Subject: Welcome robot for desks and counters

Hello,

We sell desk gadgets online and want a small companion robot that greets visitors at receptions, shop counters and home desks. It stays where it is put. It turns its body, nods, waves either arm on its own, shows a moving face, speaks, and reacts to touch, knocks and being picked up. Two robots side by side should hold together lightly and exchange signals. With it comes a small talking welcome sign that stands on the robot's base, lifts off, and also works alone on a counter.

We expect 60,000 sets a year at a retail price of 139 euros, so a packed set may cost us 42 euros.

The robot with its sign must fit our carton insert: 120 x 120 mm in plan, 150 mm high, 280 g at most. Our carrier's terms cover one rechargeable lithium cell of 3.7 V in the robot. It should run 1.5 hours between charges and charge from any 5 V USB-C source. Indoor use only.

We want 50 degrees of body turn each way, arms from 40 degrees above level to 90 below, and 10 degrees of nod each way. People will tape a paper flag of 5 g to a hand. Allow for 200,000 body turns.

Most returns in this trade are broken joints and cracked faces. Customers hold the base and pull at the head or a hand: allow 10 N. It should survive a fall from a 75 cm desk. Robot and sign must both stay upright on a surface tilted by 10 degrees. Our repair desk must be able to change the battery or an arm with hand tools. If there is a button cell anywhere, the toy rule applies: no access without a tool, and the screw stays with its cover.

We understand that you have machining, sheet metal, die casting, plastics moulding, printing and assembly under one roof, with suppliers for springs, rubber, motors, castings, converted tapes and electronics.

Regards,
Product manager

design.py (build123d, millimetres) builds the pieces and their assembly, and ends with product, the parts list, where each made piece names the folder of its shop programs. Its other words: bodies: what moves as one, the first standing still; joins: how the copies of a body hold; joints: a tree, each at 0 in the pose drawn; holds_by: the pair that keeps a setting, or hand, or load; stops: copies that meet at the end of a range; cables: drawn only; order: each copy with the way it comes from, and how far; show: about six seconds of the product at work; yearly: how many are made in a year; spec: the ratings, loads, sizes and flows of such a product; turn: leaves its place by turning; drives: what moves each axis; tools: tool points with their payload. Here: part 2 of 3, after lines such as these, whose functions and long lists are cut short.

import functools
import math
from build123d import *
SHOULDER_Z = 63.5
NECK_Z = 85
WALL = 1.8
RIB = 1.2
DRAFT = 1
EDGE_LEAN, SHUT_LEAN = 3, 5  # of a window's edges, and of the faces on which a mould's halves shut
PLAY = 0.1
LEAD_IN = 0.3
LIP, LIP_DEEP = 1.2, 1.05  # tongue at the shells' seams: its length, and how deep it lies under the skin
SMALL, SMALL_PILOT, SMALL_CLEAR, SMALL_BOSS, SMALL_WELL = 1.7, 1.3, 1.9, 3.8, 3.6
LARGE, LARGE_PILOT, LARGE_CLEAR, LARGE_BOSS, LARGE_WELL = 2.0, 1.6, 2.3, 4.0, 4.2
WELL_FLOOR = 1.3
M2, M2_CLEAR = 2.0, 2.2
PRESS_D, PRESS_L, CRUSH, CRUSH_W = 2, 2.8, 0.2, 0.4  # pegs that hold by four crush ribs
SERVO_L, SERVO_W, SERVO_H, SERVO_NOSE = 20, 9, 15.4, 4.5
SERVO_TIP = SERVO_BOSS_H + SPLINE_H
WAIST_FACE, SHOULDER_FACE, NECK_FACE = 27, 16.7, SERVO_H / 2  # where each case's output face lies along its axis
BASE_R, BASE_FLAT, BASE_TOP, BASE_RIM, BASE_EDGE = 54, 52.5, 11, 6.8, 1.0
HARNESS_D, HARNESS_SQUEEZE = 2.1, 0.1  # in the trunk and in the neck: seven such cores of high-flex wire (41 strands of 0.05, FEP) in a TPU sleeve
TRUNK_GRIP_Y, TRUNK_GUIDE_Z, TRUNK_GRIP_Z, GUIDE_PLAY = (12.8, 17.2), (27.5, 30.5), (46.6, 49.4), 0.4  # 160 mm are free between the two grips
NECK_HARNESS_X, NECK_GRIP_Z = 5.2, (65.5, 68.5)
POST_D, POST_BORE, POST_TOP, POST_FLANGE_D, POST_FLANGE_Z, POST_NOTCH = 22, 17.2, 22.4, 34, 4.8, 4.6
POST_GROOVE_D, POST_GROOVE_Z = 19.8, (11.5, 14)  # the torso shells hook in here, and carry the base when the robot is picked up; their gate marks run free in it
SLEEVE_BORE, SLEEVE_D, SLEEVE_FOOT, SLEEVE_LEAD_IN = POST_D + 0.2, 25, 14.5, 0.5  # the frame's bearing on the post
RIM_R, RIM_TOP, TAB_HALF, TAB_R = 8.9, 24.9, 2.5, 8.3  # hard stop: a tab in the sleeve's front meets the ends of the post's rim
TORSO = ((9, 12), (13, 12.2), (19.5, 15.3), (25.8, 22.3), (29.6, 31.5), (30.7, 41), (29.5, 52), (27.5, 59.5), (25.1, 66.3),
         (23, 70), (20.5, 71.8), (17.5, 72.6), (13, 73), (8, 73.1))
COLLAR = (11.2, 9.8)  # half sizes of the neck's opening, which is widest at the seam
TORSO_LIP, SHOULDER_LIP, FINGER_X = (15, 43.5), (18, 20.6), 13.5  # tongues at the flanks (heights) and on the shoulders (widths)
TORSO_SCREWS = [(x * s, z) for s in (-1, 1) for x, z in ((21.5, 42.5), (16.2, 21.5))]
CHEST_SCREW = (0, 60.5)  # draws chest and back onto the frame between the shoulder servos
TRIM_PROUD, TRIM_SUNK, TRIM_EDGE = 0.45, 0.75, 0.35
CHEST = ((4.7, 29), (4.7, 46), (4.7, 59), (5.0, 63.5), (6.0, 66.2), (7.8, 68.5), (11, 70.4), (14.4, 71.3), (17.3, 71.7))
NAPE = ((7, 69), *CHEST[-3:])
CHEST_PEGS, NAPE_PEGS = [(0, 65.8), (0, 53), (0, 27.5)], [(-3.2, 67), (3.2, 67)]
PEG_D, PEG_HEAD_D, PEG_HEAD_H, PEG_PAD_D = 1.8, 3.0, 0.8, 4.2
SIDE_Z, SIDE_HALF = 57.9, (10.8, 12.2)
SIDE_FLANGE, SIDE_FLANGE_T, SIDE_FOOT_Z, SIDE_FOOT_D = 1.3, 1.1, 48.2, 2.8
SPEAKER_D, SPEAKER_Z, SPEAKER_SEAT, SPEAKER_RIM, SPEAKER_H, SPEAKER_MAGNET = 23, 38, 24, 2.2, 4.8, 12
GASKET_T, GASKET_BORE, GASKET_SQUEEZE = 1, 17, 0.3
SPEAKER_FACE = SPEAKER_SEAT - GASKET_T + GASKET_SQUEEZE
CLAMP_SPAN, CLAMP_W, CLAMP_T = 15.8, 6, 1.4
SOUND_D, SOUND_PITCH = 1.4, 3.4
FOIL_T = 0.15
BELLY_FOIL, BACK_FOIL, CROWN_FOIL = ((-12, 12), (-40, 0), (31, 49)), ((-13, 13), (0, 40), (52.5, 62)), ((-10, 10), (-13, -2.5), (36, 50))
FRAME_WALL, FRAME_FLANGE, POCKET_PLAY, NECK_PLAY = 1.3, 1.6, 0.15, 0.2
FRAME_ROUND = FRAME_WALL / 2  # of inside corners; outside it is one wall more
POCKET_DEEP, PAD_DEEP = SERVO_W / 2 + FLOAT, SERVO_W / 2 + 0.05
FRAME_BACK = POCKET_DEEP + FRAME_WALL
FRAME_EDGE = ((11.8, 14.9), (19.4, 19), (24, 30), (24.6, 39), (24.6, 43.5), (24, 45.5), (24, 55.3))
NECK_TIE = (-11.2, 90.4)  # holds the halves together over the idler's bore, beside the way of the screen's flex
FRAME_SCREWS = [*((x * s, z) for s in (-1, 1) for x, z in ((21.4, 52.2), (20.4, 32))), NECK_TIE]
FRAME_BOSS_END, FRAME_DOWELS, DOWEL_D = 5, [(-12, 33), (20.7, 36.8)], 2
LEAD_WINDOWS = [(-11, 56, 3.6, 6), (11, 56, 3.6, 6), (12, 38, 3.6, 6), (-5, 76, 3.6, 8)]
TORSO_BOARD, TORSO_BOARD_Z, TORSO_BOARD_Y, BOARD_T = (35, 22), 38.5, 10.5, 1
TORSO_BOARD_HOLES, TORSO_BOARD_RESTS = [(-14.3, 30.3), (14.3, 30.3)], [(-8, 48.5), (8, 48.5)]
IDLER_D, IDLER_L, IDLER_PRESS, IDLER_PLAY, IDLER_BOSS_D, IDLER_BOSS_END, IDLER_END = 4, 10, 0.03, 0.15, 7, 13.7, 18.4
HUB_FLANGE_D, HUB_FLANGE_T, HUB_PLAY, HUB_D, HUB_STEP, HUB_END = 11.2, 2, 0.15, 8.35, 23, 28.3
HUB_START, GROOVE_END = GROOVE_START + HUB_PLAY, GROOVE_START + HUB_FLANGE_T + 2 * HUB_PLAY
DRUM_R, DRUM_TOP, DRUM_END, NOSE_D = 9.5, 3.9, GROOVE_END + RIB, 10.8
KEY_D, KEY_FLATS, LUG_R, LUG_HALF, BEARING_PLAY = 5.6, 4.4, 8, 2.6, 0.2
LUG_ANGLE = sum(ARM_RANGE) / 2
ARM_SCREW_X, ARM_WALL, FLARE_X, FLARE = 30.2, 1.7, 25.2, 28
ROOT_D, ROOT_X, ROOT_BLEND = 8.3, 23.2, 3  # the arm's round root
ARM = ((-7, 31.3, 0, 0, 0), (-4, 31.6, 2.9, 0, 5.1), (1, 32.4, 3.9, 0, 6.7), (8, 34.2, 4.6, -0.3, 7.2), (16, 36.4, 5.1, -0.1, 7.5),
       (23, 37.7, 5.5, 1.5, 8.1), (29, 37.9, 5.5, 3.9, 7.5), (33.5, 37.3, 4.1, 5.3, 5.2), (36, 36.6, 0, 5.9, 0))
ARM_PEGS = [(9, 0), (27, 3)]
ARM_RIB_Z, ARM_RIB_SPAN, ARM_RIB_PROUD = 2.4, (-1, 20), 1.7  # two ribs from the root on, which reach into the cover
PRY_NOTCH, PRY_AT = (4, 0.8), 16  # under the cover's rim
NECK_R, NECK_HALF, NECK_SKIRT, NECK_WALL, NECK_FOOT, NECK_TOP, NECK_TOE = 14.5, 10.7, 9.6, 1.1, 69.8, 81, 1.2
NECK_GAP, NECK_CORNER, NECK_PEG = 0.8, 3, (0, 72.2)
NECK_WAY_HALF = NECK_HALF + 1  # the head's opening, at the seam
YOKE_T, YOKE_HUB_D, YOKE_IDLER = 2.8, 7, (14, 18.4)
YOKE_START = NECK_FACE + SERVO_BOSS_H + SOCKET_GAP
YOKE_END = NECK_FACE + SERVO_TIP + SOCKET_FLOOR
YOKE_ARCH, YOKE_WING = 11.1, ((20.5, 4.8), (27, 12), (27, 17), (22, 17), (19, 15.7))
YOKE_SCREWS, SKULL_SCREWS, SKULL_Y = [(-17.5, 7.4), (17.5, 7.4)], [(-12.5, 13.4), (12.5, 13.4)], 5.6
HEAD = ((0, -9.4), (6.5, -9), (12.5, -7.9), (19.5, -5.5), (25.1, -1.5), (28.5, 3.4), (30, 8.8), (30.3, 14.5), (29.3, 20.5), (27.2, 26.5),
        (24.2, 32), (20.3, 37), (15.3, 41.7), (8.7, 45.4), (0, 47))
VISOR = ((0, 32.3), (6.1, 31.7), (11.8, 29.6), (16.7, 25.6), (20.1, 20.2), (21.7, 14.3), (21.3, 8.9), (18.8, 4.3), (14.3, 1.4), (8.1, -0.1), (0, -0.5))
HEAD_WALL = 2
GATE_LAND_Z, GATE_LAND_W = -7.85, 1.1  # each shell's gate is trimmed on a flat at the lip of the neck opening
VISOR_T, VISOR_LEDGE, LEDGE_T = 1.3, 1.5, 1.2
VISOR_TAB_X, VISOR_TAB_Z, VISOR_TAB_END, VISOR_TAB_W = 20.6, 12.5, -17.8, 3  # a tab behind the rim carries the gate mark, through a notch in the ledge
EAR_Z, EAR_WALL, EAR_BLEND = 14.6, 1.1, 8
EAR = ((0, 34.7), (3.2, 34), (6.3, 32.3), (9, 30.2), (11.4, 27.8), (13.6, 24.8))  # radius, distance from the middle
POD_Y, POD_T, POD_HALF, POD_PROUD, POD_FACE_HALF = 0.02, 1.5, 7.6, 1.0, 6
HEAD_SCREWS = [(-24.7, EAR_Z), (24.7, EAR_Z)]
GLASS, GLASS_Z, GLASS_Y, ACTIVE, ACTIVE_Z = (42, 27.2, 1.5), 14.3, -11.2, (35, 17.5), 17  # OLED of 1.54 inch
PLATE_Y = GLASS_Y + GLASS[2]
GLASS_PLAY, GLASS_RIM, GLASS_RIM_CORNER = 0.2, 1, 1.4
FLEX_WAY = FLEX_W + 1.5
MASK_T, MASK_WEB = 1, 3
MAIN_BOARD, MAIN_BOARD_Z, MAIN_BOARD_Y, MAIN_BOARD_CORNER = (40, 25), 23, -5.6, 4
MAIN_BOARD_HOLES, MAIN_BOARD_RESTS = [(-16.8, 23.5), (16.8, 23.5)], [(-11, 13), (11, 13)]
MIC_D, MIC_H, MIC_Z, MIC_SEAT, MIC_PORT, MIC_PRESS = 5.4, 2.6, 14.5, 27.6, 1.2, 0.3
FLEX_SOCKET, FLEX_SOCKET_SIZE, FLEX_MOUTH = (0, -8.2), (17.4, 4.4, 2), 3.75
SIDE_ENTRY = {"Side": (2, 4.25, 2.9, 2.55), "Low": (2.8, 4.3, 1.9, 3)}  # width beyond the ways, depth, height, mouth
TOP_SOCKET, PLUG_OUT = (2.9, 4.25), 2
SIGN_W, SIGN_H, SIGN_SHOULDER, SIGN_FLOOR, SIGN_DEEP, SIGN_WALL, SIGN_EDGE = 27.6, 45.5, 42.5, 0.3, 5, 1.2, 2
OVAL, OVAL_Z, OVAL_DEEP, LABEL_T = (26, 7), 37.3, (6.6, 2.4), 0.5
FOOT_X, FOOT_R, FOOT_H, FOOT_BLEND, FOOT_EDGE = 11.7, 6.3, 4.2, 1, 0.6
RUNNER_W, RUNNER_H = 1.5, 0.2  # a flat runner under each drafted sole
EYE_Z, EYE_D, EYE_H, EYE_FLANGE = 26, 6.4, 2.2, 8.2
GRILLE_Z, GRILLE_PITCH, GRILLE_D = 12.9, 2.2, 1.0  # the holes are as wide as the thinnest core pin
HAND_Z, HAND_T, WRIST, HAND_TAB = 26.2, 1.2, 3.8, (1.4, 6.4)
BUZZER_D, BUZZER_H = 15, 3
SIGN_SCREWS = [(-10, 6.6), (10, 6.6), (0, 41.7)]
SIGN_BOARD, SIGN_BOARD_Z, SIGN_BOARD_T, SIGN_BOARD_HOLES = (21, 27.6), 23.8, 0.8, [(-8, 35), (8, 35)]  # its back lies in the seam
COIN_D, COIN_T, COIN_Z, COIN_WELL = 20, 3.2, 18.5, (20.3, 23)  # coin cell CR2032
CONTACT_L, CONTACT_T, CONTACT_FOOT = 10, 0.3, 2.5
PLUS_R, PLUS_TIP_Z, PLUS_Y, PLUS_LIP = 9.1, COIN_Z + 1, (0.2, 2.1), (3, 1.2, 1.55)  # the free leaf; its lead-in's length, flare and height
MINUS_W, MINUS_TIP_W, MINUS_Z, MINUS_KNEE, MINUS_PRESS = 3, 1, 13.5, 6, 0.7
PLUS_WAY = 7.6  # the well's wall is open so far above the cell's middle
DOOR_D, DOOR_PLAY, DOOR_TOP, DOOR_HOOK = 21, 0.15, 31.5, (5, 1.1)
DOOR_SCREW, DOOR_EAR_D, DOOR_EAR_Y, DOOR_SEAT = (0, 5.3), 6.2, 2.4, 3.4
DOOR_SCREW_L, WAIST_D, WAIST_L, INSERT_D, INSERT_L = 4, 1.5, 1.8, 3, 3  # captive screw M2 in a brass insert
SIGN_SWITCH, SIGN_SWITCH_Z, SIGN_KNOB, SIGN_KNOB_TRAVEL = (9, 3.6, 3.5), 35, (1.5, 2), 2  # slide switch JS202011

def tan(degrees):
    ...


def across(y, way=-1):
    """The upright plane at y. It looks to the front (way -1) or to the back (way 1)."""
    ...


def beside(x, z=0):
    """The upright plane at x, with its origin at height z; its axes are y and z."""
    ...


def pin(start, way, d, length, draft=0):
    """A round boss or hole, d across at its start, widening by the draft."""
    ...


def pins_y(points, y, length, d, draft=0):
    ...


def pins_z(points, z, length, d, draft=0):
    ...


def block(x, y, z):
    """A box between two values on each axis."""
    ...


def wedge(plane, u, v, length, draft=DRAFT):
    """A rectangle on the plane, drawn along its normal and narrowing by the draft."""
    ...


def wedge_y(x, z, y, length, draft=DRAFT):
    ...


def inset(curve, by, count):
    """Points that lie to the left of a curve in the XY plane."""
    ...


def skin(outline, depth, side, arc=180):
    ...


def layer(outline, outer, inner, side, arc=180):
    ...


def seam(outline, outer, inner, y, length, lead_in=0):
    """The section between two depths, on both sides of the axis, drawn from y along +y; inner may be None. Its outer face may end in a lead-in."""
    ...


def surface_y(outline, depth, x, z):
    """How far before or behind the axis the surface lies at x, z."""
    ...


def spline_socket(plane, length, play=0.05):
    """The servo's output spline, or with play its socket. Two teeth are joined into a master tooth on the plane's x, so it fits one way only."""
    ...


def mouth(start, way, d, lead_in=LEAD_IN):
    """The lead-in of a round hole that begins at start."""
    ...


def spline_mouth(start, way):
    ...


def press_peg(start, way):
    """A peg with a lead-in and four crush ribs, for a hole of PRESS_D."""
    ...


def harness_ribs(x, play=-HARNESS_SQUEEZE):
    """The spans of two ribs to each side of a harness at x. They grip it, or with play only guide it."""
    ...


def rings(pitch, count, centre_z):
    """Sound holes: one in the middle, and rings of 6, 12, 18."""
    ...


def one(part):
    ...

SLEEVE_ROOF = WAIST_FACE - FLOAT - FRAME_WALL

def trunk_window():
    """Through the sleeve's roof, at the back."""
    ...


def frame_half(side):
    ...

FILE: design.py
def make_front_frame():
    with BuildPart() as part:
        add(frame_half(-1))
        add(wedge_y((-TAB_HALF, TAB_HALF), (POST_TOP + 0.3, SLEEVE_ROOF + 0.1), -TAB_R, TAB_R - SLEEVE_BORE / 2 - 0.2, 0))  # the waist's stop
        add(pins_y(FRAME_SCREWS, -FRAME_BOSS_END, FRAME_BOSS_END - 1, SMALL_BOSS, DRAFT))
        add(wedge_y((NECK_TIE[0], -NECK_FACE - NECK_PLAY - 0.1), (NECK_Z + IDLER_D / 2 + 0.5, NECK_TIE[1] + SMALL_BOSS / 8), -1, 1 - FRAME_BOSS_END))  # joins the tie's boss to the neck
        add(pins_y(FRAME_SCREWS, 0, -FRAME_BOSS_END, SMALL_PILOT - 0.03, 0.55), mode=Mode.SUBTRACT)
        add(pins_y(FRAME_DOWELS, 0, -FRAME_FLANGE, DOWEL_D + PLAY), mode=Mode.SUBTRACT)
    return one(part)


def make_rear_frame():
    with BuildPart() as part:
        add(frame_half(1))
        add(trunk_window(), mode=Mode.SUBTRACT)
        add(pins_y(FRAME_DOWELS, 0, -FRAME_FLANGE, DOWEL_D, -4))
        for x, z in TORSO_BOARD_HOLES:
            foot = FRAME_BACK if x > 0 else FRAME_FLANGE
            add(pins_y([(x, z)], TORSO_BOARD_Y, foot - TORSO_BOARD_Y - FRAME_ROUND, SMALL_BOSS, DRAFT))
            add(pins_y([(x, z)], TORSO_BOARD_Y, foot - TORSO_BOARD_Y, SMALL_PILOT + 0.03, -0.55), mode=Mode.SUBTRACT)
        add(pins_y(TORSO_BOARD_RESTS, TORSO_BOARD_Y, FRAME_BACK - TORSO_BOARD_Y - FRAME_ROUND, 2, DRAFT))
        # one pair of ribs leads the trunk harness round with the waist and lets it twist, two pairs grip the harnesses; the board shuts the trunk's in
        for ribs, z in ((harness_ribs(0, GUIDE_PLAY), TRUNK_GUIDE_Z), (harness_ribs(0), TRUNK_GRIP_Z), (harness_ribs(NECK_HARNESS_X), NECK_GRIP_Z)):
            add([block(x, (POCKET_DEEP + PLAY, FRAME_BACK + HARNESS_D + 0.7), z) for x in ribs])
        add(pins_y(FRAME_SCREWS, 0, FRAME_FLANGE, SMALL_CLEAR), mode=Mode.SUBTRACT)
        with BuildSketch(across(FRAME_BACK)):
            for x, z, w, h in LEAD_WINDOWS:
                with Locations((x, z)):
                    RectangleRounded(w, h, 1)
        extrude(amount=FRAME_BACK - SERVO_W / 2, mode=Mode.SUBTRACT)
    return one(part)


def board(size, thickness, centre_z, holes, corner=0):
    """A board that looks to the back: its x is the robot's -x."""
    with BuildPart() as part:
        with BuildSketch() as outline:
            Rectangle(*size)
            if corner:
                chamfer(outline.vertices().group_by(Axis.Y)[-1], corner)
            with Locations(*((-x, z - centre_z) for x, z in holes)):
                Circle(SMALL_CLEAR / 2, mode=Mode.SUBTRACT)
        extrude(amount=thickness)
    return one(part)


def make_torso_board():
    return board(TORSO_BOARD, BOARD_T, TORSO_BOARD_Z, TORSO_BOARD_HOLES)


def make_side_socket(ways, entry):
    more, deep, high, front = SIDE_ENTRY[entry]
    with BuildPart() as part:
        add(block((-(ways + more) / 2, (ways + more) / 2), (-front, deep - front), (0, high)))
        add(block((-ways / 2 - 0.5, ways / 2 + 0.5), (-front - PLUG_OUT, -front), (0.3, high - 0.3)))
    return one(part)


def make_top_socket(ways):
    deep, high = TOP_SOCKET
    with BuildPart() as part:
        add(block((-ways / 2 - 1, ways / 2 + 1), (-deep / 2, deep / 2), (0, high)))
        add(block((-ways / 2 - 0.5, ways / 2 + 0.5), (-deep / 2 + 0.3, deep / 2 - 0.4), (high, high + PLUG_OUT)))
    return one(part)


# ======== torso shells and their trim
def trim_outline(edge, side, grow):
    """A mint panel's outline, drawn along y from the seam outward with draft. edge is its right half, from below."""
    def ring(y, by):
        points = [Vector(p.X + by, y, p.Y - by) for p in inset(Edge.make_spline([Vector(p) for p in edge]), 0, 24)]
        left = [Vector(-p.X, y, p.Z) for p in points]
        low, tip = points[0], points[-1]
        top = [tip, tip + Vector(0, 0, 4), left[-1] + Vector(0, 0, 4), left[-1]]
        return Wire([Edge.make_spline(points), *(Edge.make_line(p, q) for p, q in zip(top, top[1:])), Edge.make_spline(left[::-1]),
                     Edge.make_three_point_arc(left[0], (0, y, edge[0][1] - min(edge[0][0], 4.6) - 2 * by), low)])
    return Solid.make_loft([ring(side * y, grow + (y - 12) * tan(0.6)) for y in (-1, 34)], ruled=True)


def side_oval(s, grow=0):
    """The side panel's outline, drawn outward with draft."""
    def ring(x, by):
        return Wire([Edge.make_ellipse(SIDE_HALF[1] + by, SIDE_HALF[0] + by, Plane((s * x, 0, SIDE_Z), x_dir=(0, 0, -1), z_dir=(1, 0, 0)))])
    return Solid.make_loft([ring(15, grow + 0.15), ring(33, grow - 0.15)], ruled=True)


def collar_opening(side):
    with BuildPart() as part:
        with BuildSketch(Plane.XY.offset(NECK_FOOT - 1)) as plan:
            Polygon(*((x * (COLLAR[0] - y * tan(EDGE_LEAN)), side * y) for x, y in ((-1, -1), (1, -1), (1, COLLAR[1]), (-1, COLLAR[1]))[::side]), align=None)
            fillet(plan.vertices().group_by(Axis.Y)[-1 if side > 0 else 0], NECK_CORNER)
        extrude(amount=10, dir=(0, 0, 1))
    return one(part)


def torso_openings(side):
    return [side_oval(-1, PLAY), side_oval(1, PLAY), collar_opening(side), pins_z([(0, 0)], BASE_TOP - 1, 6, POST_GROOVE_D + 0.3)[0]]


def peg_seats(pegs):
    """Where each peg's head bears inside the shell."""
    return [(x, z, min(surface_y(TORSO, WALL, x, z + dz) for dz in (-PEG_PAD_D / 2, PEG_PAD_D / 2)) - 0.2) for x, z in pegs]


def well_bores(points, floor, grow=0):
    return pins_y(points, floor + WELL_FLOOR - grow, 35, LARGE_WELL + 2 * grow, 0.6)


def torso_shell(side, edge, pegs, inside):
    with BuildPart() as part:
        add(skin(TORSO, 0, side))
        add(skin(TORSO, WALL, side), mode=Mode.SUBTRACT)
        with BuildPart(mode=Mode.PRIVATE) as bosses:
            add(inside)
            for x, z, y in peg_seats(pegs):
                add(pins_y([(x, z)], side * y, side * 6, PEG_PAD_D, 2))
            add(skin(TORSO, WALL - 0.5, side, 200), mode=Mode.INTERSECT)
        add(bosses.part)
        add(layer(TORSO, -1, TRIM_SUNK, side, 200) & trim_outline(edge, side, PLAY), mode=Mode.SUBTRACT)
        add(pins_y(pegs, side * 10, side * 25, PEG_D + 0.2), mode=Mode.SUBTRACT)
    return one(part)


def torso_lip(outer, inner, length, grow, lead_in=0):
    """The tongue, or its rebate, at both flanks and on both shoulders."""
    ring = seam(TORSO, outer, inner, 0, length, lead_in)
    spans = [block((-40, 40), (-5, 5), (TORSO_LIP[0] - grow, TORSO_LIP[1] + grow)),
             *(block((s * (SHOULDER_LIP[0] - grow), s * (SHOULDER_LIP[1] + 4 * grow)), (-5, 5), (SHOULDER_Z, NECK_Z)) for s in (-1, 1))]
    return [solid for span in spans for solid in (ring & span).solids()]


def torso_fingers():
    """Ribs of the rear shell that reach under the front shell's shoulders: with the tongue, they keep the seam flush both ways."""
    ribs = [wedge_y((s * FINGER_X - RIB / 2, s * FINGER_X + RIB / 2), (NECK_FOOT + 0.1, NECK_TOP), -2, 20, -0.6) for s in (-1, 1)]
    return [rib & room for rib in ribs for room in (skin(TORSO, WALL - 0.5, 1), seam(TORSO, WALL + 0.05, None, -2, 2))]


def make_front_torso_shell():
    bosses = [*pins_y(TORSO_SCREWS, -FRAME_FLANGE, -30, LARGE_BOSS, 0.6), *pins_y([CHEST_SCREW], -FRAME_BACK, -30, LARGE_BOSS, 0.6)]
    with BuildPart() as part:
        add(torso_shell(-1, CHEST, CHEST_PEGS, bosses))
        add(torso_lip(LIP_DEEP, WALL, LIP, 0, LEAD_IN))
        for (x, z), y in (*((p, 0) for p in TORSO_SCREWS), (CHEST_SCREW, -FRAME_BACK)):
            add(pins_y([(x, z)], y, 0.8 - y - surface_y(TORSO, WALL, x, z), LARGE_PILOT + 0.03, -0.55), mode=Mode.SUBTRACT)
        add(torso_openings(-1), mode=Mode.SUBTRACT)
    return one(part)


CLAMP_SCREWS = [(-CLAMP_SPAN, SPEAKER_Z), (CLAMP_SPAN, SPEAKER_Z)]
CLAMP_Y = SPEAKER_FACE - SPEAKER_H
TORSO_WELLS = ((TORSO_SCREWS, FRAME_FLANGE), ([CHEST_SCREW], FRAME_BACK))


def make_rear_torso_shell():
    centre = [(0, SPEAKER_Z)]
    wells = [well for points, floor in TORSO_WELLS for well in pins_y(points, floor, 30, LARGE_WELL + 2 * 1.1, 0.6)]
    with BuildPart() as seat:
        add(pins_y(centre, SPEAKER_SEAT - 2.5, 10, SPEAKER_D + 0.3 + 2 * RIB, DRAFT))
        add(pins_y(centre, SPEAKER_SEAT, -3, SPEAKER_D + 0.2, DRAFT), mode=Mode.SUBTRACT)
        add(pins_y(centre, SPEAKER_SEAT + 10, -11, SPEAKER_D - 3.6, DRAFT), mode=Mode.SUBTRACT)
    with BuildPart() as part:
        add(torso_shell(1, NAPE, NAPE_PEGS, [seat.part, *wells, *pins_y(CLAMP_SCREWS, CLAMP_Y, 12, SMALL_BOSS, DRAFT)]))
        add(torso_fingers())
        add(torso_lip(LIP_DEEP - 0.05, WALL + 1, LIP + 0.15, 0.2), mode=Mode.SUBTRACT)
        for points, floor in TORSO_WELLS:
            add(well_bores(points, floor), mode=Mode.SUBTRACT)
            add(pins_y(points, floor, 2, LARGE_CLEAR), mode=Mode.SUBTRACT)
        add(pins_y(CLAMP_SCREWS, CLAMP_Y, 4.6, SMALL_PILOT), mode=Mode.SUBTRACT)
        add(pins_y(rings(SOUND_PITCH, 2, SPEAKER_Z), SPEAKER_SEAT, 10, SOUND_D), mode=Mode.SUBTRACT)
        add(torso_openings(1), mode=Mode.SUBTRACT)
    return one(part)


def trim_panel(side, edge, pegs, staked):
    """A mint panel. Its pegs have heads once they are staked, and are longer by as much before."""
    with BuildPart() as part:
        add(layer(TORSO, -TRIM_PROUD, TRIM_SUNK, side) & trim_outline(edge, side, 0))
        fillet([e for e in part.faces().sort_by(SortBy.AREA)[-1].edges() if e.center().Z < TORSO[-1][1]], TRIM_EDGE)
        for x, z, y in peg_seats(pegs):
            end = y if staked else y - PEG_HEAD_H * (PEG_HEAD_D / PEG_D) ** 2
            add(pins_y([(x, z)], side * end, side * 12, PEG_D - (0 if staked else 0.05), 0.6)[0] & skin(TORSO, TRIM_SUNK / 2, side, 200))
            if staked:
                add(pins_y([(x, z)], side * y, -side * PEG_HEAD_H, PEG_HEAD_D))
        add(collar_opening(side), mode=Mode.SUBTRACT)
    return one(part)


def make_chest_panel(staked=True):
    return trim_panel(-1, CHEST, CHEST_PEGS, staked)


def make_nape_panel(staked=True):
    return trim_panel(1, NAPE, NAPE_PEGS, staked)


SIDE_BOSS_X = GROOVE_END + 0.2


def side_flange_outline(grow=0):
    with BuildPart() as part:
        with BuildSketch(beside(15, SIDE_Z)):
            Ellipse(SIDE_HALF[0] + SIDE_FLANGE + grow, SIDE_HALF[1] + SIDE_FLANGE + grow)
            Ellipse(SIDE_HALF[0] - SIDE_FLANGE - grow, SIDE_HALF[1] - SIDE_FLANGE - grow, mode=Mode.SUBTRACT)
            with Locations((0, 2)):
                Rectangle(40, 20, align=(Align.CENTER, Align.MIN), mode=Mode.SUBTRACT)
        extrude(amount=20)
    return one(part)


def make_side_panel():
    """A cover that plugs onto the frame: its counterbore goes over the shoulder's nose, its peg into the flange."""
    edge = FRAME_EDGE[-1][0]
    with BuildPart() as part:
        add(layer(TORSO, -TRIM_PROUD, WALL + 0.25, 0, 120) & side_oval(1))
        split(bisect_by=beside(SIDE_BOSS_X))
        fillet(part.faces().filter_by(GeomType.REVOLUTION).sort_by(Axis.X)[-1].edges(), TRIM_EDGE)
        add(layer(TORSO, WALL + 0.08, WALL + 0.08 + SIDE_FLANGE_T, 0, 120) & side_flange_outline())
        with BuildPart(mode=Mode.PRIVATE) as bosses:
            add(pin((DRUM_END + PLAY, 0, SHOULDER_Z), (1, 0, 0), NOSE_D + 2 * RIB, 12, DRAFT))
            add(pin((edge, 0, SIDE_FOOT_Z), (1, 0, 0), SIDE_FOOT_D, 8, DRAFT))
            add(skin(TORSO, WALL / 2, 0, 120), mode=Mode.INTERSECT)
        add(bosses.part)
        add(press_peg((edge, 0, SIDE_FOOT_Z), (-1, 0, 0)))
        add(pin((HUB_STEP + PLAY, 0, SHOULDER_Z), (-1, 0, 0), NOSE_D + PLAY, 4, DRAFT), mode=Mode.SUBTRACT)
        add(pin((HUB_STEP, 0, SHOULDER_Z), (1, 0, 0), ROOT_D + 0.6, 12, 0.6), mode=Mode.SUBTRACT)
        add(pin((FLARE_X, 0, SHOULDER_Z), (1, 0, 0), ROOT_D + PLAY, 4, FLARE), mode=Mode.SUBTRACT)  # clears the arm's root
    return one(part)


def foil(outline, wall, side, x, y, z):
    with BuildPart() as part:
        add(layer(outline, wall, wall + FOIL_T, side))
        add(block(x, y, z), mode=Mode.INTERSECT)
    return one(part)


def make_belly_foil():
    return foil(TORSO, WALL, -1, *BELLY_FOIL)


def make_back_foil():
    with BuildPart() as part:
        add(foil(TORSO, WALL, 1, *BACK_FOIL))
        add(pins_y([CHEST_SCREW], 0, 40, 2 * LARGE_WELL), mode=Mode.SUBTRACT)
    return one(part)


def make_crown_foil():
    return foil(HEAD, HEAD_WALL, -1, *CROWN_FOIL)


def make_speaker():
    with BuildPart() as part:
        add(pins_z([(0, 0)], 0, -SPEAKER_RIM, SPEAKER_D))
        add(pins_z([(0, 0)], 0, -SPEAKER_H, SPEAKER_MAGNET))
        add(pins_z([(0, 0)], -0.8, 0.8, SPEAKER_MAGNET, 74), mode=Mode.SUBTRACT)
    return one(part)


def make_speaker_gasket():
    with BuildPart() as part:
        with BuildSketch():
            Circle(SPEAKER_D / 2)
            Circle(GASKET_BORE / 2, mode=Mode.SUBTRACT)
        extrude(amount=GASKET_T)
    return one(part)


def make_speaker_clamp():
    with BuildPart() as part:
        with BuildSketch():
            SlotCenterToCenter(2 * CLAMP_SPAN, CLAMP_W)
            with GridLocations(2 * CLAMP_SPAN, 0, 2, 1):
                Circle(SMALL_CLEAR / 2, mode=Mode.SUBTRACT)
        extrude(amount=CLAMP_T)
    return one(part)


# ======== shoulders and arms
def key(plane, length, play=0):
    """The hub's end with two flats, or with play its socket; it narrows along the plane's normal."""
    with BuildPart() as part:
        with BuildSketch(plane):
            Circle(KEY_D / 2 + play / 2)
            Rectangle(KEY_D + 2, KEY_FLATS + play, mode=Mode.INTERSECT)
        extrude(amount=length, taper=0.6)
    return one(part)


def make_shoulder_hub():
    """Its axis is z, measured from the middle of the robot; the lug points along x."""
    with BuildPart() as part:
        with BuildSketch(Plane.XY.offset(HUB_START)):
            Circle(LUG_R)
            Rectangle(LUG_R + 1, 2 * LUG_HALF, align=(Align.MIN, Align.CENTER), mode=Mode.INTERSECT)
            Circle(HUB_FLANGE_D / 2)
        extrude(amount=HUB_FLANGE_T)
        add(pins_z([(0, 0)], HUB_START + HUB_FLANGE_T, HUB_STEP - HUB_START - HUB_FLANGE_T, HUB_D))
        add(key(Plane.XY.offset(HUB_STEP), HUB_END - HUB_STEP))
        chamfer(part.faces().sort_by(Axis.Z)[-1].edges(), 0.3)
        add(spline_socket(Plane.XY.offset(HUB_START), SHOULDER_FACE + SERVO_TIP - HUB_START), mode=Mode.SUBTRACT)
        add(spline_mouth((0, 0, HUB_START), (0, 0, 1)), mode=Mode.SUBTRACT)
        add(pins_z([(0, 0)], HUB_START, HUB_END, M2_CLEAR), mode=Mode.SUBTRACT)
    return one(part)


def hub_plane(s, x=0, z=SHOULDER_Z):
    """The hub on side s: its lug points straight down in the middle of the arm's range."""
    return Plane((s * x, 0, z), x_dir=(0, -math.sin(math.radians(LUG_ANGLE)), -math.cos(math.radians(LUG_ANGLE))), z_dir=(s, 0, 0))


@functools.cache
def arm_stations(depth, count=25):
    """Even stations of the arm, depth under its skin, close together at its round ends."""
    first, last = ARM[0][0], ARM[-1][0]
    turns = [math.acos(1 - 2 * (row[0] - first) / (last - first)) for row in ARM]
    guides = [Edge.make_spline([Vector(t, row[i], row[i + 1]) for t, row in zip(turns, ARM)], parameters=turns).geom_adaptor() for i in (1, 3)]
    rows = []
    for k in range(count):
        t = math.radians(6 + 168 * k / (count - 1))
        wide, high = (g.Value(t) for g in guides)
        ahead = first + depth + (last - first - 2 * depth) * (1 - math.cos(t)) / 2
        rows.append((ahead, wide.Y(), wide.Z() - depth * math.sin(t), high.Y(), high.Z() - depth * math.sin(t)))
    return rows


@functools.cache
def arm_body(depth):
    return Solid.make_loft([arm_ring(*row) for row in arm_stations(depth)])


def arm_ring(s, x, hx, z, hz):
    points = [Vector(x + hx * math.cos(math.pi * k / 8), -s, z + hz * math.sin(math.pi * k / 8)) for k in range(16)]
    return Wire([Edge.make_spline(points, periodic=True, parameters=list(range(17)))])


@functools.cache
def arm_inner_side():
    """All that lies on the body's side of the seam between an arm and its cover."""
    line = [Vector(x, -s, -40) for s, x, *_ in arm_stations(0)[2:-2:2]]
    line = [Vector(ARM[0][1], -ARM[0][0] + 1, -40), *line, Vector(ARM[-1][1], -ARM[-1][0] - 1, -40)]
    a, b = line[0], line[-1]
    corners = [b, Vector(b.X, -80, -40), Vector(-20, -80, -40), Vector(-20, 50, -40), Vector(a.X, 50, -40), a]
    return Solid.extrude(Face(Wire([Edge.make_spline(line), *(Edge.make_line(p, q) for p, q in zip(corners, corners[1:]))])), (0, 0, 80))


def arm_pegs():
    """Where the cover's pegs meet the arm's bosses."""
    return [Vector(min(arm_stations(0), key=lambda row: abs(row[0] - s))[1] + 0.6, -s, z) for s, z in ARM_PEGS]


def arm_socket(play=0.05):
    return key(hub_plane(1, HUB_STEP, 0), HUB_END - HUB_STEP, play)


def arm_ribs():
    """They take the bending when the hands are pressed together."""
    walls = [wedge(beside(ARM_SCREW_X - 2), [-s for s in ARM_RIB_SPAN], (k * ARM_RIB_Z, k * (ARM_RIB_Z + RIB + 0.1)), 12, 0.55) for k in (-1, 1)]
    rooms = (arm_body(ARM_WALL / 2) & arm_inner_side(), arm_body(ARM_WALL + 0.25) & Pos(ARM_RIB_PROUD, 0, 0) * arm_inner_side())
    return [wall & room for wall in walls for room in rooms]


def pry_notch():
    return Pos(PRY_NOTCH[1], 0, 0) * arm_inner_side() & block((0, 50), (-PRY_AT - PRY_NOTCH[0] / 2, -PRY_AT + PRY_NOTCH[0] / 2), (-12, 0))


@functools.cache
def make_left_arm():
    with BuildPart() as part:
        add(arm_body(0))
        add(pin((ROOT_X, 0, 0), (1, 0, 0), ROOT_D, ARM[0][1] - ROOT_X, DRAFT))
        fillet(part.faces().sort_by(SortBy.AREA)[-1].inner_wires().edges(), ROOT_BLEND)
        add(arm_body(ARM_WALL), mode=Mode.SUBTRACT)
        add(arm_inner_side(), mode=Mode.INTERSECT)
        add(pin((ARM_SCREW_X, 0, 0), (-1, 0, 0), 4.6, 1.5))
        add(pin((ARM_SCREW_X, 0, 0), (1, 0, 0), 4.4, 3), mode=Mode.SUBTRACT)
        add(arm_ribs())
        near, far = arm_pegs()
        add(wedge(Plane(near, x_dir=(0, 1, 0), z_dir=(-1, 0, 0)), (-PRESS_D, PRESS_D), (-ARM_RIB_Z - 0.3, ARM_RIB_Z + 0.3), 8, -DRAFT) & arm_body(ARM_WALL / 2))
        add(pin(far, (-1, 0, 0), 2 * PRESS_D, 8, DRAFT) & arm_body(ARM_WALL / 2))
        add([pin(p, (-1, 0, 0), PRESS_D, PRESS_L + 0.4) for p in (near, far)], mode=Mode.SUBTRACT)
        add(arm_socket(), mode=Mode.SUBTRACT)
        add(pin((HUB_STEP, 0, 0), (1, 0, 0), M2_CLEAR, 9), mode=Mode.SUBTRACT)
    return one(part)


@functools.cache
def make_left_hand_cover():
    with BuildPart() as part:
        add(arm_body(0))
        add(arm_body(ARM_WALL), mode=Mode.SUBTRACT)
        add(arm_inner_side(), mode=Mode.SUBTRACT)
        add(pry_notch(), mode=Mode.SUBTRACT)
        for p in arm_pegs():
            add(pin(p, (1, 0, 0), PRESS_D + 0.8, 8, DRAFT) & arm_body(ARM_WALL / 2))
            add(press_peg(p, (-1, 0, 0)))
    return one(part)


def mirrored(shape):
    with BuildPart() as part:
        add(shape)
        mirror(about=Plane.YZ, mode=Mode.REPLACE)
    return one(part)


def make_right_arm():
    return mirrored(make_left_arm())


def make_right_hand_cover():
    return mirrored(make_left_hand_cover())


# ======== neck
def neck_body(depth, low, high, lean=0.6):
    """The front half of the neck, depth under its skin: a skirt in the collar, and a barrel about the nod axis."""
    with BuildPart() as part:
        with BuildSketch(beside(0, NECK_Z)) as section:
            Circle(NECK_R - depth)
            Rectangle(2 * (NECK_SKIRT - depth), 2 * NECK_R, align=(Align.CENTER, Align.MAX))
            fillet([v for v in section.vertices() if -NECK_R < v.Y < -1], 1 + depth)
        extrude(amount=NECK_HALF + 1, both=True)
        add(wedge_y((-NECK_HALF + depth, NECK_HALF - depth), (low - 5, NECK_Z - 1), 0, -NECK_R - 1, lean), mode=Mode.INTERSECT)
        fillet([e for e in part.edges() if abs(e.center().X) > NECK_HALF - 2 and e.center().Y < depth - NECK_SKIRT + 0.1], NECK_CORNER - depth)
        add(wedge_y((-NECK_R, NECK_R), (low, high), 0, -NECK_R - 1, lean), mode=Mode.INTERSECT)
    return one(part)


def neck_room():
    """The hollow of the neck cover, which runs out above and below."""
    return neck_body(NECK_WALL, NECK_FOOT - 1, NECK_TOP + 1, EDGE_LEAN)


def make_neck_cover():
    with BuildPart() as part:
        add(neck_body(0, NECK_FOOT, NECK_TOP))
        add(block((-NECK_HALF + 4, NECK_HALF - 4), (-NECK_SKIRT + 0.2, -NECK_SKIRT - NECK_TOE), (NECK_FOOT + 0.3, TORSO[-1][1] - WALL - 0.15)))  # toe under the collar
        add(neck_room(), mode=Mode.SUBTRACT)
        add(press_peg((NECK_PEG[0], NECK_WALL - NECK_SKIRT, NECK_PEG[1]), (0, 1, 0)))
    return one(part)


def nod_plane(x):
    """Across the nod axis; the spline's master tooth points down when the head is level."""
    return Plane((x, 0, 0), x_dir=(0, 0, -1), z_dir=(1, 0, 0))


def yoke_slides():
    """The steel that forms the yoke's bores along the nod axis: from the idler's side, and from the screw's."""
    tip, bore = NECK_FACE + SERVO_TIP, IDLER_D - IDLER_PRESS
    with BuildPart() as idler:
        add(pin((-40, 0, 0), (1, 0, 0), bore, 40 + YOKE_START))
        add(pin((-40, 0, 0), (1, 0, 0), bore + 2 * LEAD_IN, 40 - IDLER_END))
        add(mouth((-IDLER_END, 0, 0), (1, 0, 0), bore))
        add(spline_socket(nod_plane(YOKE_START), tip - YOKE_START, 0.04))
        add(pin((YOKE_START, 0, 0), (1, 0, 0), bore, 0.6, -35))  # lead-in of the teeth
    return one(idler), pin((tip, 0, 0), (1, 0, 0), M2_CLEAR, 40 - tip)


def make_neck_yoke():
    cheek = YOKE_START + 0.8
    with BuildPart() as part:
        with BuildSketch(across(0)):
            Polygon((cheek, 0), (YOKE_END, 0), (YOKE_END, 3.2), *YOKE_WING, *((-x, z) for x, z in YOKE_WING[::-1]), (-YOKE_IDLER[1], 3.2), (-YOKE_IDLER[1], 0),
                    (-YOKE_IDLER[0], 0), (-YOKE_IDLER[0], YOKE_ARCH), (cheek, YOKE_ARCH), align=None)
            with Locations(*YOKE_SCREWS, *HEAD_SCREWS):
                Circle(LARGE_CLEAR / 2, mode=Mode.SUBTRACT)
        extrude(amount=YOKE_T / 2, both=True)
        add(pin((YOKE_START, 0, 0), (1, 0, 0), YOKE_HUB_D, YOKE_END - YOKE_START))
        add(pin((-YOKE_IDLER[0], 0, 0), (-1, 0, 0), YOKE_HUB_D, YOKE_IDLER[1] - YOKE_IDLER[0]))
        add(pins_y(SKULL_SCREWS, SKULL_Y, YOKE_T / 2 - SKULL_Y, LARGE_BOSS, DRAFT))
        add(pins_y(SKULL_SCREWS, SKULL_Y, -SKULL_Y - YOKE_T, LARGE_PILOT, -0.55), mode=Mode.SUBTRACT)
        add(list(yoke_slides()), mode=Mode.SUBTRACT)
    return one(part)


def make_idler_pin():
    with BuildPart() as part:
        add(pins_z([(0, 0)], 0, IDLER_L, IDLER_D))
        chamfer(part.edges().filter_by(GeomType.CIRCLE), 0.4)
    return one(part)


# ======== head
def visor_outline(grow):
    """The visor's edge, drawn forward through the face."""
    edge = Edge.make_spline([Vector(p) for p in (*VISOR[:-1], *((-x, z) for x, z in VISOR[:0:-1]))], periodic=True)
    points = [Vector(p.X, -8, p.Y) for p in inset(edge, grow, 40)[:-1]]
    return Solid.extrude(Face(Wire([Edge.make_spline(points, periodic=True)])), (0, -30, 0))


def visor_notch():
    """The way for the visor's tab through the shell's ledge."""
    half = VISOR_TAB_W / 2 + 3 * PLAY
    return block((0, 30), (-30, GLASS_Y - 2), (VISOR_TAB_Z - half, VISOR_TAB_Z + half)) & visor_outline(PLAY)

def head_opening(side):
    """The way for the neck in the shell on that side, curved about the nod axis so that the gap stays the same."""
    with BuildPart() as part:
        add(pin((-20, 0, 0), (1, 0, 0), 2 * (NECK_R + NECK_GAP), 40))
        for s in (-1, 1):
            split(bisect_by=Plane((s * NECK_WAY_HALF, 0, 0), z_dir=(-s, -side * tan(EDGE_LEAN), 0)))
        fillet(part.edges().filter_by(GeomType.ELLIPSE), NECK_CORNER + 0.4)
        add(block((-20, 20), (-20, 20), (-20, -3)), mode=Mode.INTERSECT)
    return one(part)


def ear_section(depth):
    """Half of the ear's section, depth under its skin: radius, distance from the middle."""
    points = inset(Edge.make_spline([Vector(p) for p in EAR], [Vector(1, 0), Vector(0.55, -0.85)], scale=False), -depth, 12)
    a, b = points[0], points[-1]
    return Face(Wire([Edge.make_spline(points, [Vector(1, 0), Vector(0.55, -0.85)], scale=False), Edge.make_line(b, (0, b.Y)), Edge.make_line((0, b.Y), a)]))


def ear(s, depth):
    """The hood behind the ear on side s."""
    section = Plane((0, 0, EAR_Z), x_dir=(0, 0, -s), z_dir=(0, -1, 0)) * ear_section(depth)
    return Solid.revolve(section, 180, Axis((0, 0, EAR_Z), (1, 0, 0))) if s > 0 else ear(1, depth).mirror(Plane.YZ)


def side_ribs(y, length):
    """Webs that tie the screw bosses to the head's wall."""
    return [wedge_y((x + math.copysign(1.5, x), x + math.copysign(8, x)), (z - 0.55, z + 0.55), y, length, -0.6) for x, z in HEAD_SCREWS]


def glass_rim(grow):
    """The outline of the rim round the screen."""
    by = 2 * (GLASS_PLAY + GLASS_RIM + grow)
    with BuildSketch(mode=Mode.PRIVATE) as outline:
        with Locations((0, GLASS_Z)):
            RectangleRounded(GLASS[0] + by, GLASS[1] + by, GLASS_RIM_CORNER + grow)
    return outline.face()


def screen_relief():
    """Room in the head's wall for the rim's corners. It slopes away in front of them, so a knock lands on the rim and not on the glass."""
    steps = ((-4, 0.3), (GLASS_Y - 0.15, 0.15), (GLASS_Y - 1.8, -GLASS_PLAY - GLASS_RIM + 0.1))
    return Solid.make_loft([(across(y) * glass_rim(grow)).outer_wire() for y, grow in steps], ruled=True)


def make_front_head_shell():
    with BuildPart() as part:
        add(skin(HEAD, 0, -1))
        add(skin(HEAD, HEAD_WALL, -1), mode=Mode.SUBTRACT)
        add(layer(HEAD, HEAD_WALL - 0.3, VISOR_T + LEDGE_T, -1, 170) & visor_outline(1.2))
        with BuildPart(mode=Mode.PRIVATE) as bosses:
            add(pins_y(HEAD_SCREWS, -YOKE_T / 2, -25, LARGE_BOSS, 0.6))
            add(side_ribs(-YOKE_T / 2 - 0.5, -20))
            add(skin(HEAD, HEAD_WALL - 0.4, -1, 200), mode=Mode.INTERSECT)
        add(bosses.part)
        add(screen_relief(), mode=Mode.SUBTRACT)
        add(seam(HEAD, LIP_DEEP, HEAD_WALL, 0, LIP, LEAD_IN))
        add(layer(HEAD, -1, VISOR_T, -1, 170) & visor_outline(PLAY), mode=Mode.SUBTRACT)
        add(visor_outline(-VISOR_LEDGE), mode=Mode.SUBTRACT)
        add(visor_notch(), mode=Mode.SUBTRACT)
        add(pins_y(HEAD_SCREWS, 0, -11, LARGE_PILOT + 0.03, -0.55), mode=Mode.SUBTRACT)
        add(head_opening(-1), mode=Mode.SUBTRACT)
        split(bisect_by=Plane.XY.offset(GATE_LAND_Z).rotated((-DRAFT, 0, 0)))
    return one(part)


def idler_keeper():
    """A rib from the rear shell's wall across the idler pin's end, which keeps the pin in."""
    r, middle = IDLER_D / 2, IDLER_END + 0.3 + RIB / 2
    in_wall = [(surface_y(HEAD, HEAD_WALL - 0.8, middle, z), z) for z in (-3.5, -2.5, -1, r)]
    with BuildPart() as part:
        with BuildSketch(beside(-middle)):
            Polygon((-r, r), (-r, -r), (LIP + 0.3, -r), (LIP + 0.3, -3.8), *in_wall, align=None)
        extrude(amount=RIB, both=True)
        add(wedge_y((-middle - RIB / 2, RIB / 2 - middle), (-7, r - 0.3), -r, 25, -0.6), mode=Mode.INTERSECT)
    return one(part)


def make_rear_head_shell():
    with BuildPart() as part:
        add(skin(HEAD, 0, 1))
        add([ear(s, 0) for s in (-1, 1)])
        fillet([e for e in part.edges(Select.NEW) if e.center().Y > 1], EAR_BLEND)
        add(skin(HEAD, HEAD_WALL, 1), mode=Mode.SUBTRACT)
        add([ear(s, EAR_WALL) for s in (-1, 1)], mode=Mode.SUBTRACT)
        add(seam(HEAD, LIP_DEEP - 0.05, None, 0, LIP + 0.15), mode=Mode.SUBTRACT)
        with BuildPart(mode=Mode.PRIVATE) as bosses:
            add(pins_y(SKULL_SCREWS, SKULL_Y, 30, LARGE_WELL + 2 * RIB, 0.6))
            add(pins_y([(0, MIC_Z)], MIC_SEAT - MIC_H, 6, MIC_D + 2 * RIB, DRAFT))
            add(skin(HEAD, HEAD_WALL - 0.5, 1, 200), mode=Mode.INTERSECT)
        add(bosses.part)
        add(idler_keeper())
        for s in (-1, 1):  # a web in each hood, which backs the pod
            add(wedge_y((s * (max(HEAD)[0] - HEAD_WALL), s * 40), (EAR_Z - 0.55, EAR_Z + 0.55), POD_T + 0.05, 14, -0.6) & ear(s, EAR_WALL / 2))
        add(well_bores(SKULL_SCREWS, SKULL_Y), mode=Mode.SUBTRACT)
        add(pins_y(SKULL_SCREWS, SKULL_Y, 2, LARGE_CLEAR), mode=Mode.SUBTRACT)
        add(pins_y([(0, MIC_Z)], MIC_SEAT, -MIC_H - 1, MIC_D), mode=Mode.SUBTRACT)
        add(mouth((0, MIC_SEAT - MIC_H, MIC_Z), (0, 1, 0), MIC_D, 0.5), mode=Mode.SUBTRACT)
        add(pins_y([(0, MIC_Z)], MIC_SEAT, 6, MIC_PORT), mode=Mode.SUBTRACT)
        add(head_opening(1), mode=Mode.SUBTRACT)
        split(bisect_by=Plane.XY.offset(GATE_LAND_Z).rotated((DRAFT, 0, 0)))
    return one(part)


def make_visor():
    with BuildPart() as part:
        add(layer(HEAD, 0, VISOR_T, -1, 170))
        add(block((VISOR_TAB_X, 30), (-30, VISOR_TAB_END), (VISOR_TAB_Z - VISOR_TAB_W / 2, VISOR_TAB_Z + VISOR_TAB_W / 2)) & skin(HEAD, VISOR_T / 2, -1))
        add(visor_outline(0), mode=Mode.INTERSECT)
    return one(part)


@functools.cache
def make_left_ear_pod():
    """A plug in the hood's mouth, with a face that stands out beside the front shell."""
    def crescent(hood, head, half, y, length):
        section = Plane((0, y, EAR_Z), x_dir=(0, 0, -1), z_dir=(0, -1, 0)) * ear_section(hood)
        prism = Solid.extrude(section, (0, length, 0)) + Solid.extrude(section.mirror(Plane.XY.offset(EAR_Z)), (0, length, 0))
        return (prism - seam(HEAD, head, None, -5, 10)) & block((0, 40), (-5, 5), (EAR_Z - half, EAR_Z + half))
    with BuildPart() as part:
        add(crescent(EAR_WALL + 0.2, LIP_DEEP - 0.08, POD_HALF, POD_Y, POD_T))
        add(crescent(EAR_WALL + 0.3, -PLAY, POD_FACE_HALF, POD_Y, -POD_PROUD))
    return one(part)


def make_right_ear_pod():
    return mirrored(make_left_ear_pod())


def make_head_frame():
    """The glass lies on a full plate, inside a rim of its own height."""
    w, h = GLASS[0] / 2 + GLASS_PLAY, GLASS[1] / 2 + GLASS_PLAY
    back = PLATE_Y + RIB
    with BuildPart() as part:
        with BuildSketch(across(back)):
            add(glass_rim(0))
            with Locations((0, GLASS_Z - h)):  # way for the screen's flex
                RectangleRounded(FLEX_WAY, 5, 1, mode=Mode.SUBTRACT)
        extrude(amount=RIB + GLASS[2])
        add(block((-w, w), (GLASS_Y, PLATE_Y), (GLASS_Z - h, GLASS_Z + h)), mode=Mode.SUBTRACT)
        add(wedge_y((-w - LEAD_IN, w + LEAD_IN), (GLASS_Z - h - LEAD_IN, GLASS_Z + h + LEAD_IN), GLASS_Y, 2 * LEAD_IN, 45), mode=Mode.SUBTRACT)
        add(pins_y(YOKE_SCREWS, -YOKE_T / 2, back + YOKE_T / 2, LARGE_BOSS, 0.6))
        add(pins_y(YOKE_SCREWS, -YOKE_T / 2, back + YOKE_T / 2 + 0.5, LARGE_PILOT), mode=Mode.SUBTRACT)
        add(pins_y(MAIN_BOARD_HOLES, MAIN_BOARD_Y, back - MAIN_BOARD_Y, SMALL_BOSS, DRAFT))
        add(pins_y(MAIN_BOARD_HOLES, MAIN_BOARD_Y, PLATE_Y - MAIN_BOARD_Y, SMALL_PILOT), mode=Mode.SUBTRACT)
        add(pins_y(MAIN_BOARD_RESTS, MAIN_BOARD_Y, back - MAIN_BOARD_Y, 2, DRAFT))
    return one(part)


def make_display():
    """The glass looks along z."""
    with BuildPart() as part:
        Box(*GLASS, align=(Align.CENTER, Align.CENTER, Align.MIN))
        add(block((-GLASS[0], GLASS[0]), (-GLASS[1], -GLASS[1] / 2 + 3.5), (GLASS[2] / 2, GLASS[2])), mode=Mode.SUBTRACT)  # the driver's ledge
    return one(part)


MASK_WINDOW = (ACTIVE[0] + 0.6, ACTIVE[1] + 0.6)
MASK_SIZE = (MASK_WINDOW[0] + 2 * MASK_WEB + 0.4, MASK_WINDOW[1] + 2 * MASK_WEB + 0.4)
MASK_CORNER, MASK_WINDOW_CORNER = 6, 3


def make_light_mask():
    with BuildPart() as part:
        with BuildSketch():
            RectangleRounded(*MASK_SIZE, MASK_CORNER)
            RectangleRounded(*MASK_WINDOW, MASK_WINDOW_CORNER, mode=Mode.SUBTRACT)
        extrude(amount=MASK_T)
    return one(part)


def make_main_board():
    return board(MAIN_BOARD, BOARD_T, MAIN_BOARD_Z, MAIN_BOARD_HOLES, MAIN_BOARD_CORNER)


def make_flex_socket():
    w, deep, high = FLEX_SOCKET_SIZE
    with BuildPart() as part:
        add(block((-w / 2, w / 2), (-FLEX_MOUTH, deep - FLEX_MOUTH), (0, high - 0.6)))
        add(block((-w / 2 + 0.3, w / 2 - 0.3), (-FLEX_MOUTH, -1), (high - 0.6, high)))
    return one(part)


def make_microphone():
    with BuildPart() as part:
        add(pins_z([(0, 0)], 0, -MIC_H, MIC_D + MIC_PRESS))
        add(pins_z([(0, 0)], 0, -0.6, MIC_PORT), mode=Mode.SUBTRACT)
    return one(part)


# ======== welcome sign: its seam lies at y = 0
@functools.cache
def sign_body(side, depth):
    """One half of the sign, depth under its skin: the slab, the oval and both feet."""
    half, deep, oval = SIGN_W / 2 - depth, SIGN_DEEP - depth, OVAL_DEEP[side > 0] - depth
    with BuildPart() as slab:
        with BuildSketch(across(0, side)) as outline:
            with BuildLine():
                sides = Polyline((half, SIGN_SHOULDER - depth), (half, SIGN_FLOOR + depth), (-half, SIGN_FLOOR + depth), (-half, SIGN_SHOULDER - depth))
                ThreePointArc(sides @ 1, (0, SIGN_H - depth), sides @ 0)
            make_face()
            fillet(outline.vertices(), SIGN_EDGE + 0.5 - depth)
        extrude(amount=deep, taper=DRAFT)
        fillet(slab.faces().sort_by(Axis.Y)[-1 if side > 0 else 0].edges(), SIGN_EDGE - depth)
    ovals = [Wire([Edge.make_ellipse(OVAL[0] - depth - y * tan(2), OVAL[1] - depth - y * tan(2), Plane((0, side * y, OVAL_Z), x_dir=(1, 0, 0), z_dir=(0, -1, 0)))]) for y in (0, oval)]
    with BuildPart() as foot:
        with BuildSketch(Plane.XZ) as section:
            r = FOOT_R - depth
            Polygon((0, RUNNER_H + depth), (r, RUNNER_H + depth + r * tan(0.6)), (r, FOOT_H - depth - 0.3), (0, FOOT_H - depth), align=None)
            fillet(section.vertices().group_by(Axis.X)[-1].sort_by(Axis.Y)[-1], 2.2 - depth)
            fillet(section.vertices().group_by(Axis.X)[-1].sort_by(Axis.Y)[0], max(FOOT_EDGE - depth, 0.3))
        revolve(axis=Axis.Z, revolution_arc=side * 180)
    with BuildPart() as part:
        add(slab.part)
        add(Solid.make_loft(ovals, ruled=True))
        with Locations((-FOOT_X, 0, 0), (FOOT_X, 0, 0)):
            add(foot.part)
        if not depth:
            fillet([e for e in part.edges(Select.NEW) if e.center().Z > FOOT_H / 2 and abs(e.center().Y) > 1], FOOT_BLEND)
    return one(part)


def wrist_notches():
    return [block((s * (SIGN_W / 2 - 3), s * (SIGN_W / 2 + 1)), (-HAND_T / 2, HAND_T / 2), (HAND_Z - WRIST / 2 - 0.05, HAND_Z + WRIST / 2 + 0.05)) for s in (-1, 1)]


SIGN_INSIDE = SIGN_DEEP - SIGN_WALL
SIGN_WELL_FLOOR = 1.6
COIN = [(0, COIN_Z)]


def runners(side):
    return [block((x - RUNNER_W / 2, x + RUNNER_W / 2), (0, side * (FOOT_R - FOOT_EDGE)), (0, SIGN_WALL / 2)) for x in (-FOOT_X, FOOT_X)]


def make_sign_front():
    with BuildPart() as part:
        add([sign_body(-1, 0), *runners(-1)])
        add(sign_body(-1, SIGN_WALL), mode=Mode.SUBTRACT)
        add(pins_y([(0, GRILLE_Z)], -SIGN_INSIDE - 0.1, 2, BUZZER_D + 2.2))
        add(pins_y([(0, GRILLE_Z)], -SIGN_INSIDE, 3, BUZZER_D + 0.2), mode=Mode.SUBTRACT)
        add([boss & sign_body(-1, SIGN_WALL / 2) for boss in pins_y(SIGN_SCREWS, 0, -OVAL_DEEP[0], SMALL_BOSS - 0.4, DRAFT)])
        add(pins_y(SIGN_SCREWS, 0, -SIGN_INSIDE, SMALL_PILOT + 0.05, -0.55), mode=Mode.SUBTRACT)
        add(pins_y(SIGN_BOARD_HOLES, -SIGN_BOARD_T, SIGN_WALL - OVAL_DEEP[0] + SIGN_BOARD_T - 0.2, SMALL_BOSS, DRAFT))
        add(pins_y(SIGN_BOARD_HOLES, -SIGN_BOARD_T, -4.4, SMALL_PILOT + 0.05, -0.55), mode=Mode.SUBTRACT)
        add(pins_y(rings(GRILLE_PITCH, 3, GRILLE_Z), -SIGN_INSIDE + 0.5, -3, GRILLE_D), mode=Mode.SUBTRACT)
        add(pins_y([(0, EYE_Z)], -SIGN_INSIDE + 0.5, -3, EYE_D + PLAY), mode=Mode.SUBTRACT)
        add(wrist_notches(), mode=Mode.SUBTRACT)
    return one(part)


def door_body(grow):
    """The cell door without its hook and holes: a disc with a tab above and a sunk ear below."""
    with BuildPart() as part:
        with BuildSketch(across(SIGN_DEEP + grow)):
            with Locations(*COIN):
                Circle(DOOR_D / 2 + grow)
                Rectangle(DOOR_HOOK[0] + 2 * grow, DOOR_TOP - COIN_Z + grow, align=(Align.CENTER, Align.MIN))
            with Locations(DOOR_SCREW):
                Circle(DOOR_EAR_D / 2 + grow)
                Rectangle(DOOR_EAR_D + 2 * grow, DOOR_EAR_D, align=(Align.CENTER, Align.MIN))
        extrude(amount=SIGN_WALL + grow)
        add(pins_y([DOOR_SCREW], DOOR_EAR_Y, SIGN_INSIDE - DOOR_EAR_Y, DOOR_EAR_D + 2 * grow))
    return one(part)


def make_sign_back():
    """The coin cell lies in a well of its own, whose rim also holds the board down on the speaker."""
    hook_way, slot = DOOR_HOOK[0] / 2 + 0.3, (SIGN_KNOB[0] + SIGN_KNOB_TRAVEL) / 2 + 0.3
    with BuildPart() as part:
        add([sign_body(1, 0), *runners(1)])
        add(sign_body(1, SIGN_WALL), mode=Mode.SUBTRACT)
        inside = [*pins_y(SIGN_SCREWS, 0, SIGN_DEEP, SMALL_WELL + 2, DRAFT), *pins_y(COIN, 0, SIGN_DEEP, COIN_WELL[1], 0.6),
                  *pins_y([DOOR_SCREW], DOOR_EAR_Y - 1.1, SIGN_DEEP, DOOR_EAR_D + 2.4)]
        add([boss & sign_body(1, SIGN_WALL / 2) for boss in inside])
        add(wedge_y((-COIN_WELL[1] / 2 - 0.2, 0), (COIN_Z, COIN_Z + PLUS_WAY), SIGN_INSIDE, -SIGN_INSIDE, -0.6), mode=Mode.SUBTRACT)  # room for the plus contact
        add(pins_y([DOOR_SCREW], DOOR_EAR_Y - INSERT_L, INSERT_L, 2 * INSERT_D - 0.2))
        add(pins_y(COIN, SIGN_INSIDE, -SIGN_INSIDE, COIN_WELL[0], 0.6), mode=Mode.SUBTRACT)
        add(wedge_y((-hook_way, hook_way), (COIN_Z, DOOR_TOP), SIGN_INSIDE, -SIGN_INSIDE, -0.6), mode=Mode.SUBTRACT)
        add(door_body(DOOR_PLAY), mode=Mode.SUBTRACT)
        add(pins_y([DOOR_SCREW], DOOR_EAR_Y, -INSERT_L, INSERT_D), mode=Mode.SUBTRACT)
        add(block((-slot, slot), (SIGN_INSIDE, SIGN_DEEP), (SIGN_SWITCH_Z - SIGN_KNOB[0] / 2 - 0.3, SIGN_SWITCH_Z + SIGN_KNOB[0] / 2 + 0.3)), mode=Mode.SUBTRACT)
        add(pins_y(SIGN_SCREWS, SIGN_WELL_FLOOR, SIGN_DEEP, SMALL_WELL, DRAFT), mode=Mode.SUBTRACT)
        add(pins_y(SIGN_SCREWS, 0, SIGN_DEEP, SMALL_CLEAR), mode=Mode.SUBTRACT)
        add(wrist_notches(), mode=Mode.SUBTRACT)
    return one(part)


def make_sign_door():
    """Hooks under the back at its top. The screw is turned once through the undersize hole in its ear; then its waist runs free there, and it stays in the door and lifts it."""
    w, t = DOOR_HOOK
    with BuildPart() as part:
        add(door_body(0))
        add(block((-w / 2, w / 2), (SIGN_INSIDE - t, SIGN_INSIDE), (DOOR_TOP - t, DOOR_TOP + RIB)))
        add(pins_y([DOOR_SCREW], DOOR_SEAT, SIGN_DEEP, LARGE_WELL), mode=Mode.SUBTRACT)
        add(pins_y([DOOR_SCREW], 0, SIGN_DEEP, WAIST_D + 0.2), mode=Mode.SUBTRACT)
    return one(part)


def make_coin_cell():
    """Its plus face lies at z = 0."""
    with BuildPart() as part:
        add(pins_z([(0, 0)], 0, 0.4 - COIN_T, COIN_D))
        fillet(part.edges().filter_by(GeomType.CIRCLE), 0.3)
        add(pins_z([(0, 0)], 0, -COIN_T, COIN_D - 3))
    return one(part)


def make_plus_contact():
    """A leaf on edge beside the cell's rim, with a foot on the sign's board. Its lip flares out past the well's wall, so the cell wedges it aside as it goes in."""
    (low, high), (lip_l, flare, lip_h), root = PLUS_Y, PLUS_LIP, PLUS_TIP_Z + CONTACT_L
    face, back = -PLUS_R, -PLUS_R - CONTACT_T
    slant = Vector(lip_h, flare).normalized() * CONTACT_T
    with BuildPart() as part:
        add(block((back, face), PLUS_Y, (PLUS_TIP_Z, root)))
        with BuildSketch(Plane.XY.offset(root)):
            Polygon((back, 0), (back + CONTACT_FOOT, 0), (back + CONTACT_FOOT, CONTACT_T), (face, CONTACT_T), (face, high), (back, high), align=None)
        extrude(amount=CONTACT_FOOT)
        with BuildSketch(Plane.XY.offset(PLUS_TIP_Z)):
            Polygon((face, low), (face, high), (face - flare, high + lip_h), (face - flare - slant.X, high + lip_h - slant.Y), (back, high - CONTACT_T / 3), (back, low), align=None)
        extrude(amount=lip_l)
    return one(part)


def make_minus_contact():
    """A tapered leaf under the cell, with a foot on the sign's board. Its raised tip presses the cell against the door."""
    root, at_cell = MINUS_Z + CONTACT_FOOT / 2, SIGN_INSIDE - COIN_T - CONTACT_T / 2
    with BuildPart() as part:
        with BuildSketch(beside(0)):
            with BuildLine():
                Polyline((CONTACT_T / 2, root - CONTACT_FOOT), (CONTACT_T / 2, root), (at_cell, root + MINUS_KNEE), (at_cell + MINUS_PRESS, root + CONTACT_L))
            trace(line_width=CONTACT_T)
        extrude(amount=MINUS_W / 2, both=True)
        with BuildSketch(across(0, 1)):
            with Locations((0, root)):
                Rectangle(MINUS_W, CONTACT_FOOT, align=(Align.CENTER, Align.MAX))
            Polygon((-MINUS_W / 2, root), (MINUS_W / 2, root), (MINUS_TIP_W / 2, root + CONTACT_L), (-MINUS_TIP_W / 2, root + CONTACT_L), align=None)
        extrude(amount=SIGN_INSIDE, mode=Mode.INTERSECT)
    return one(part)
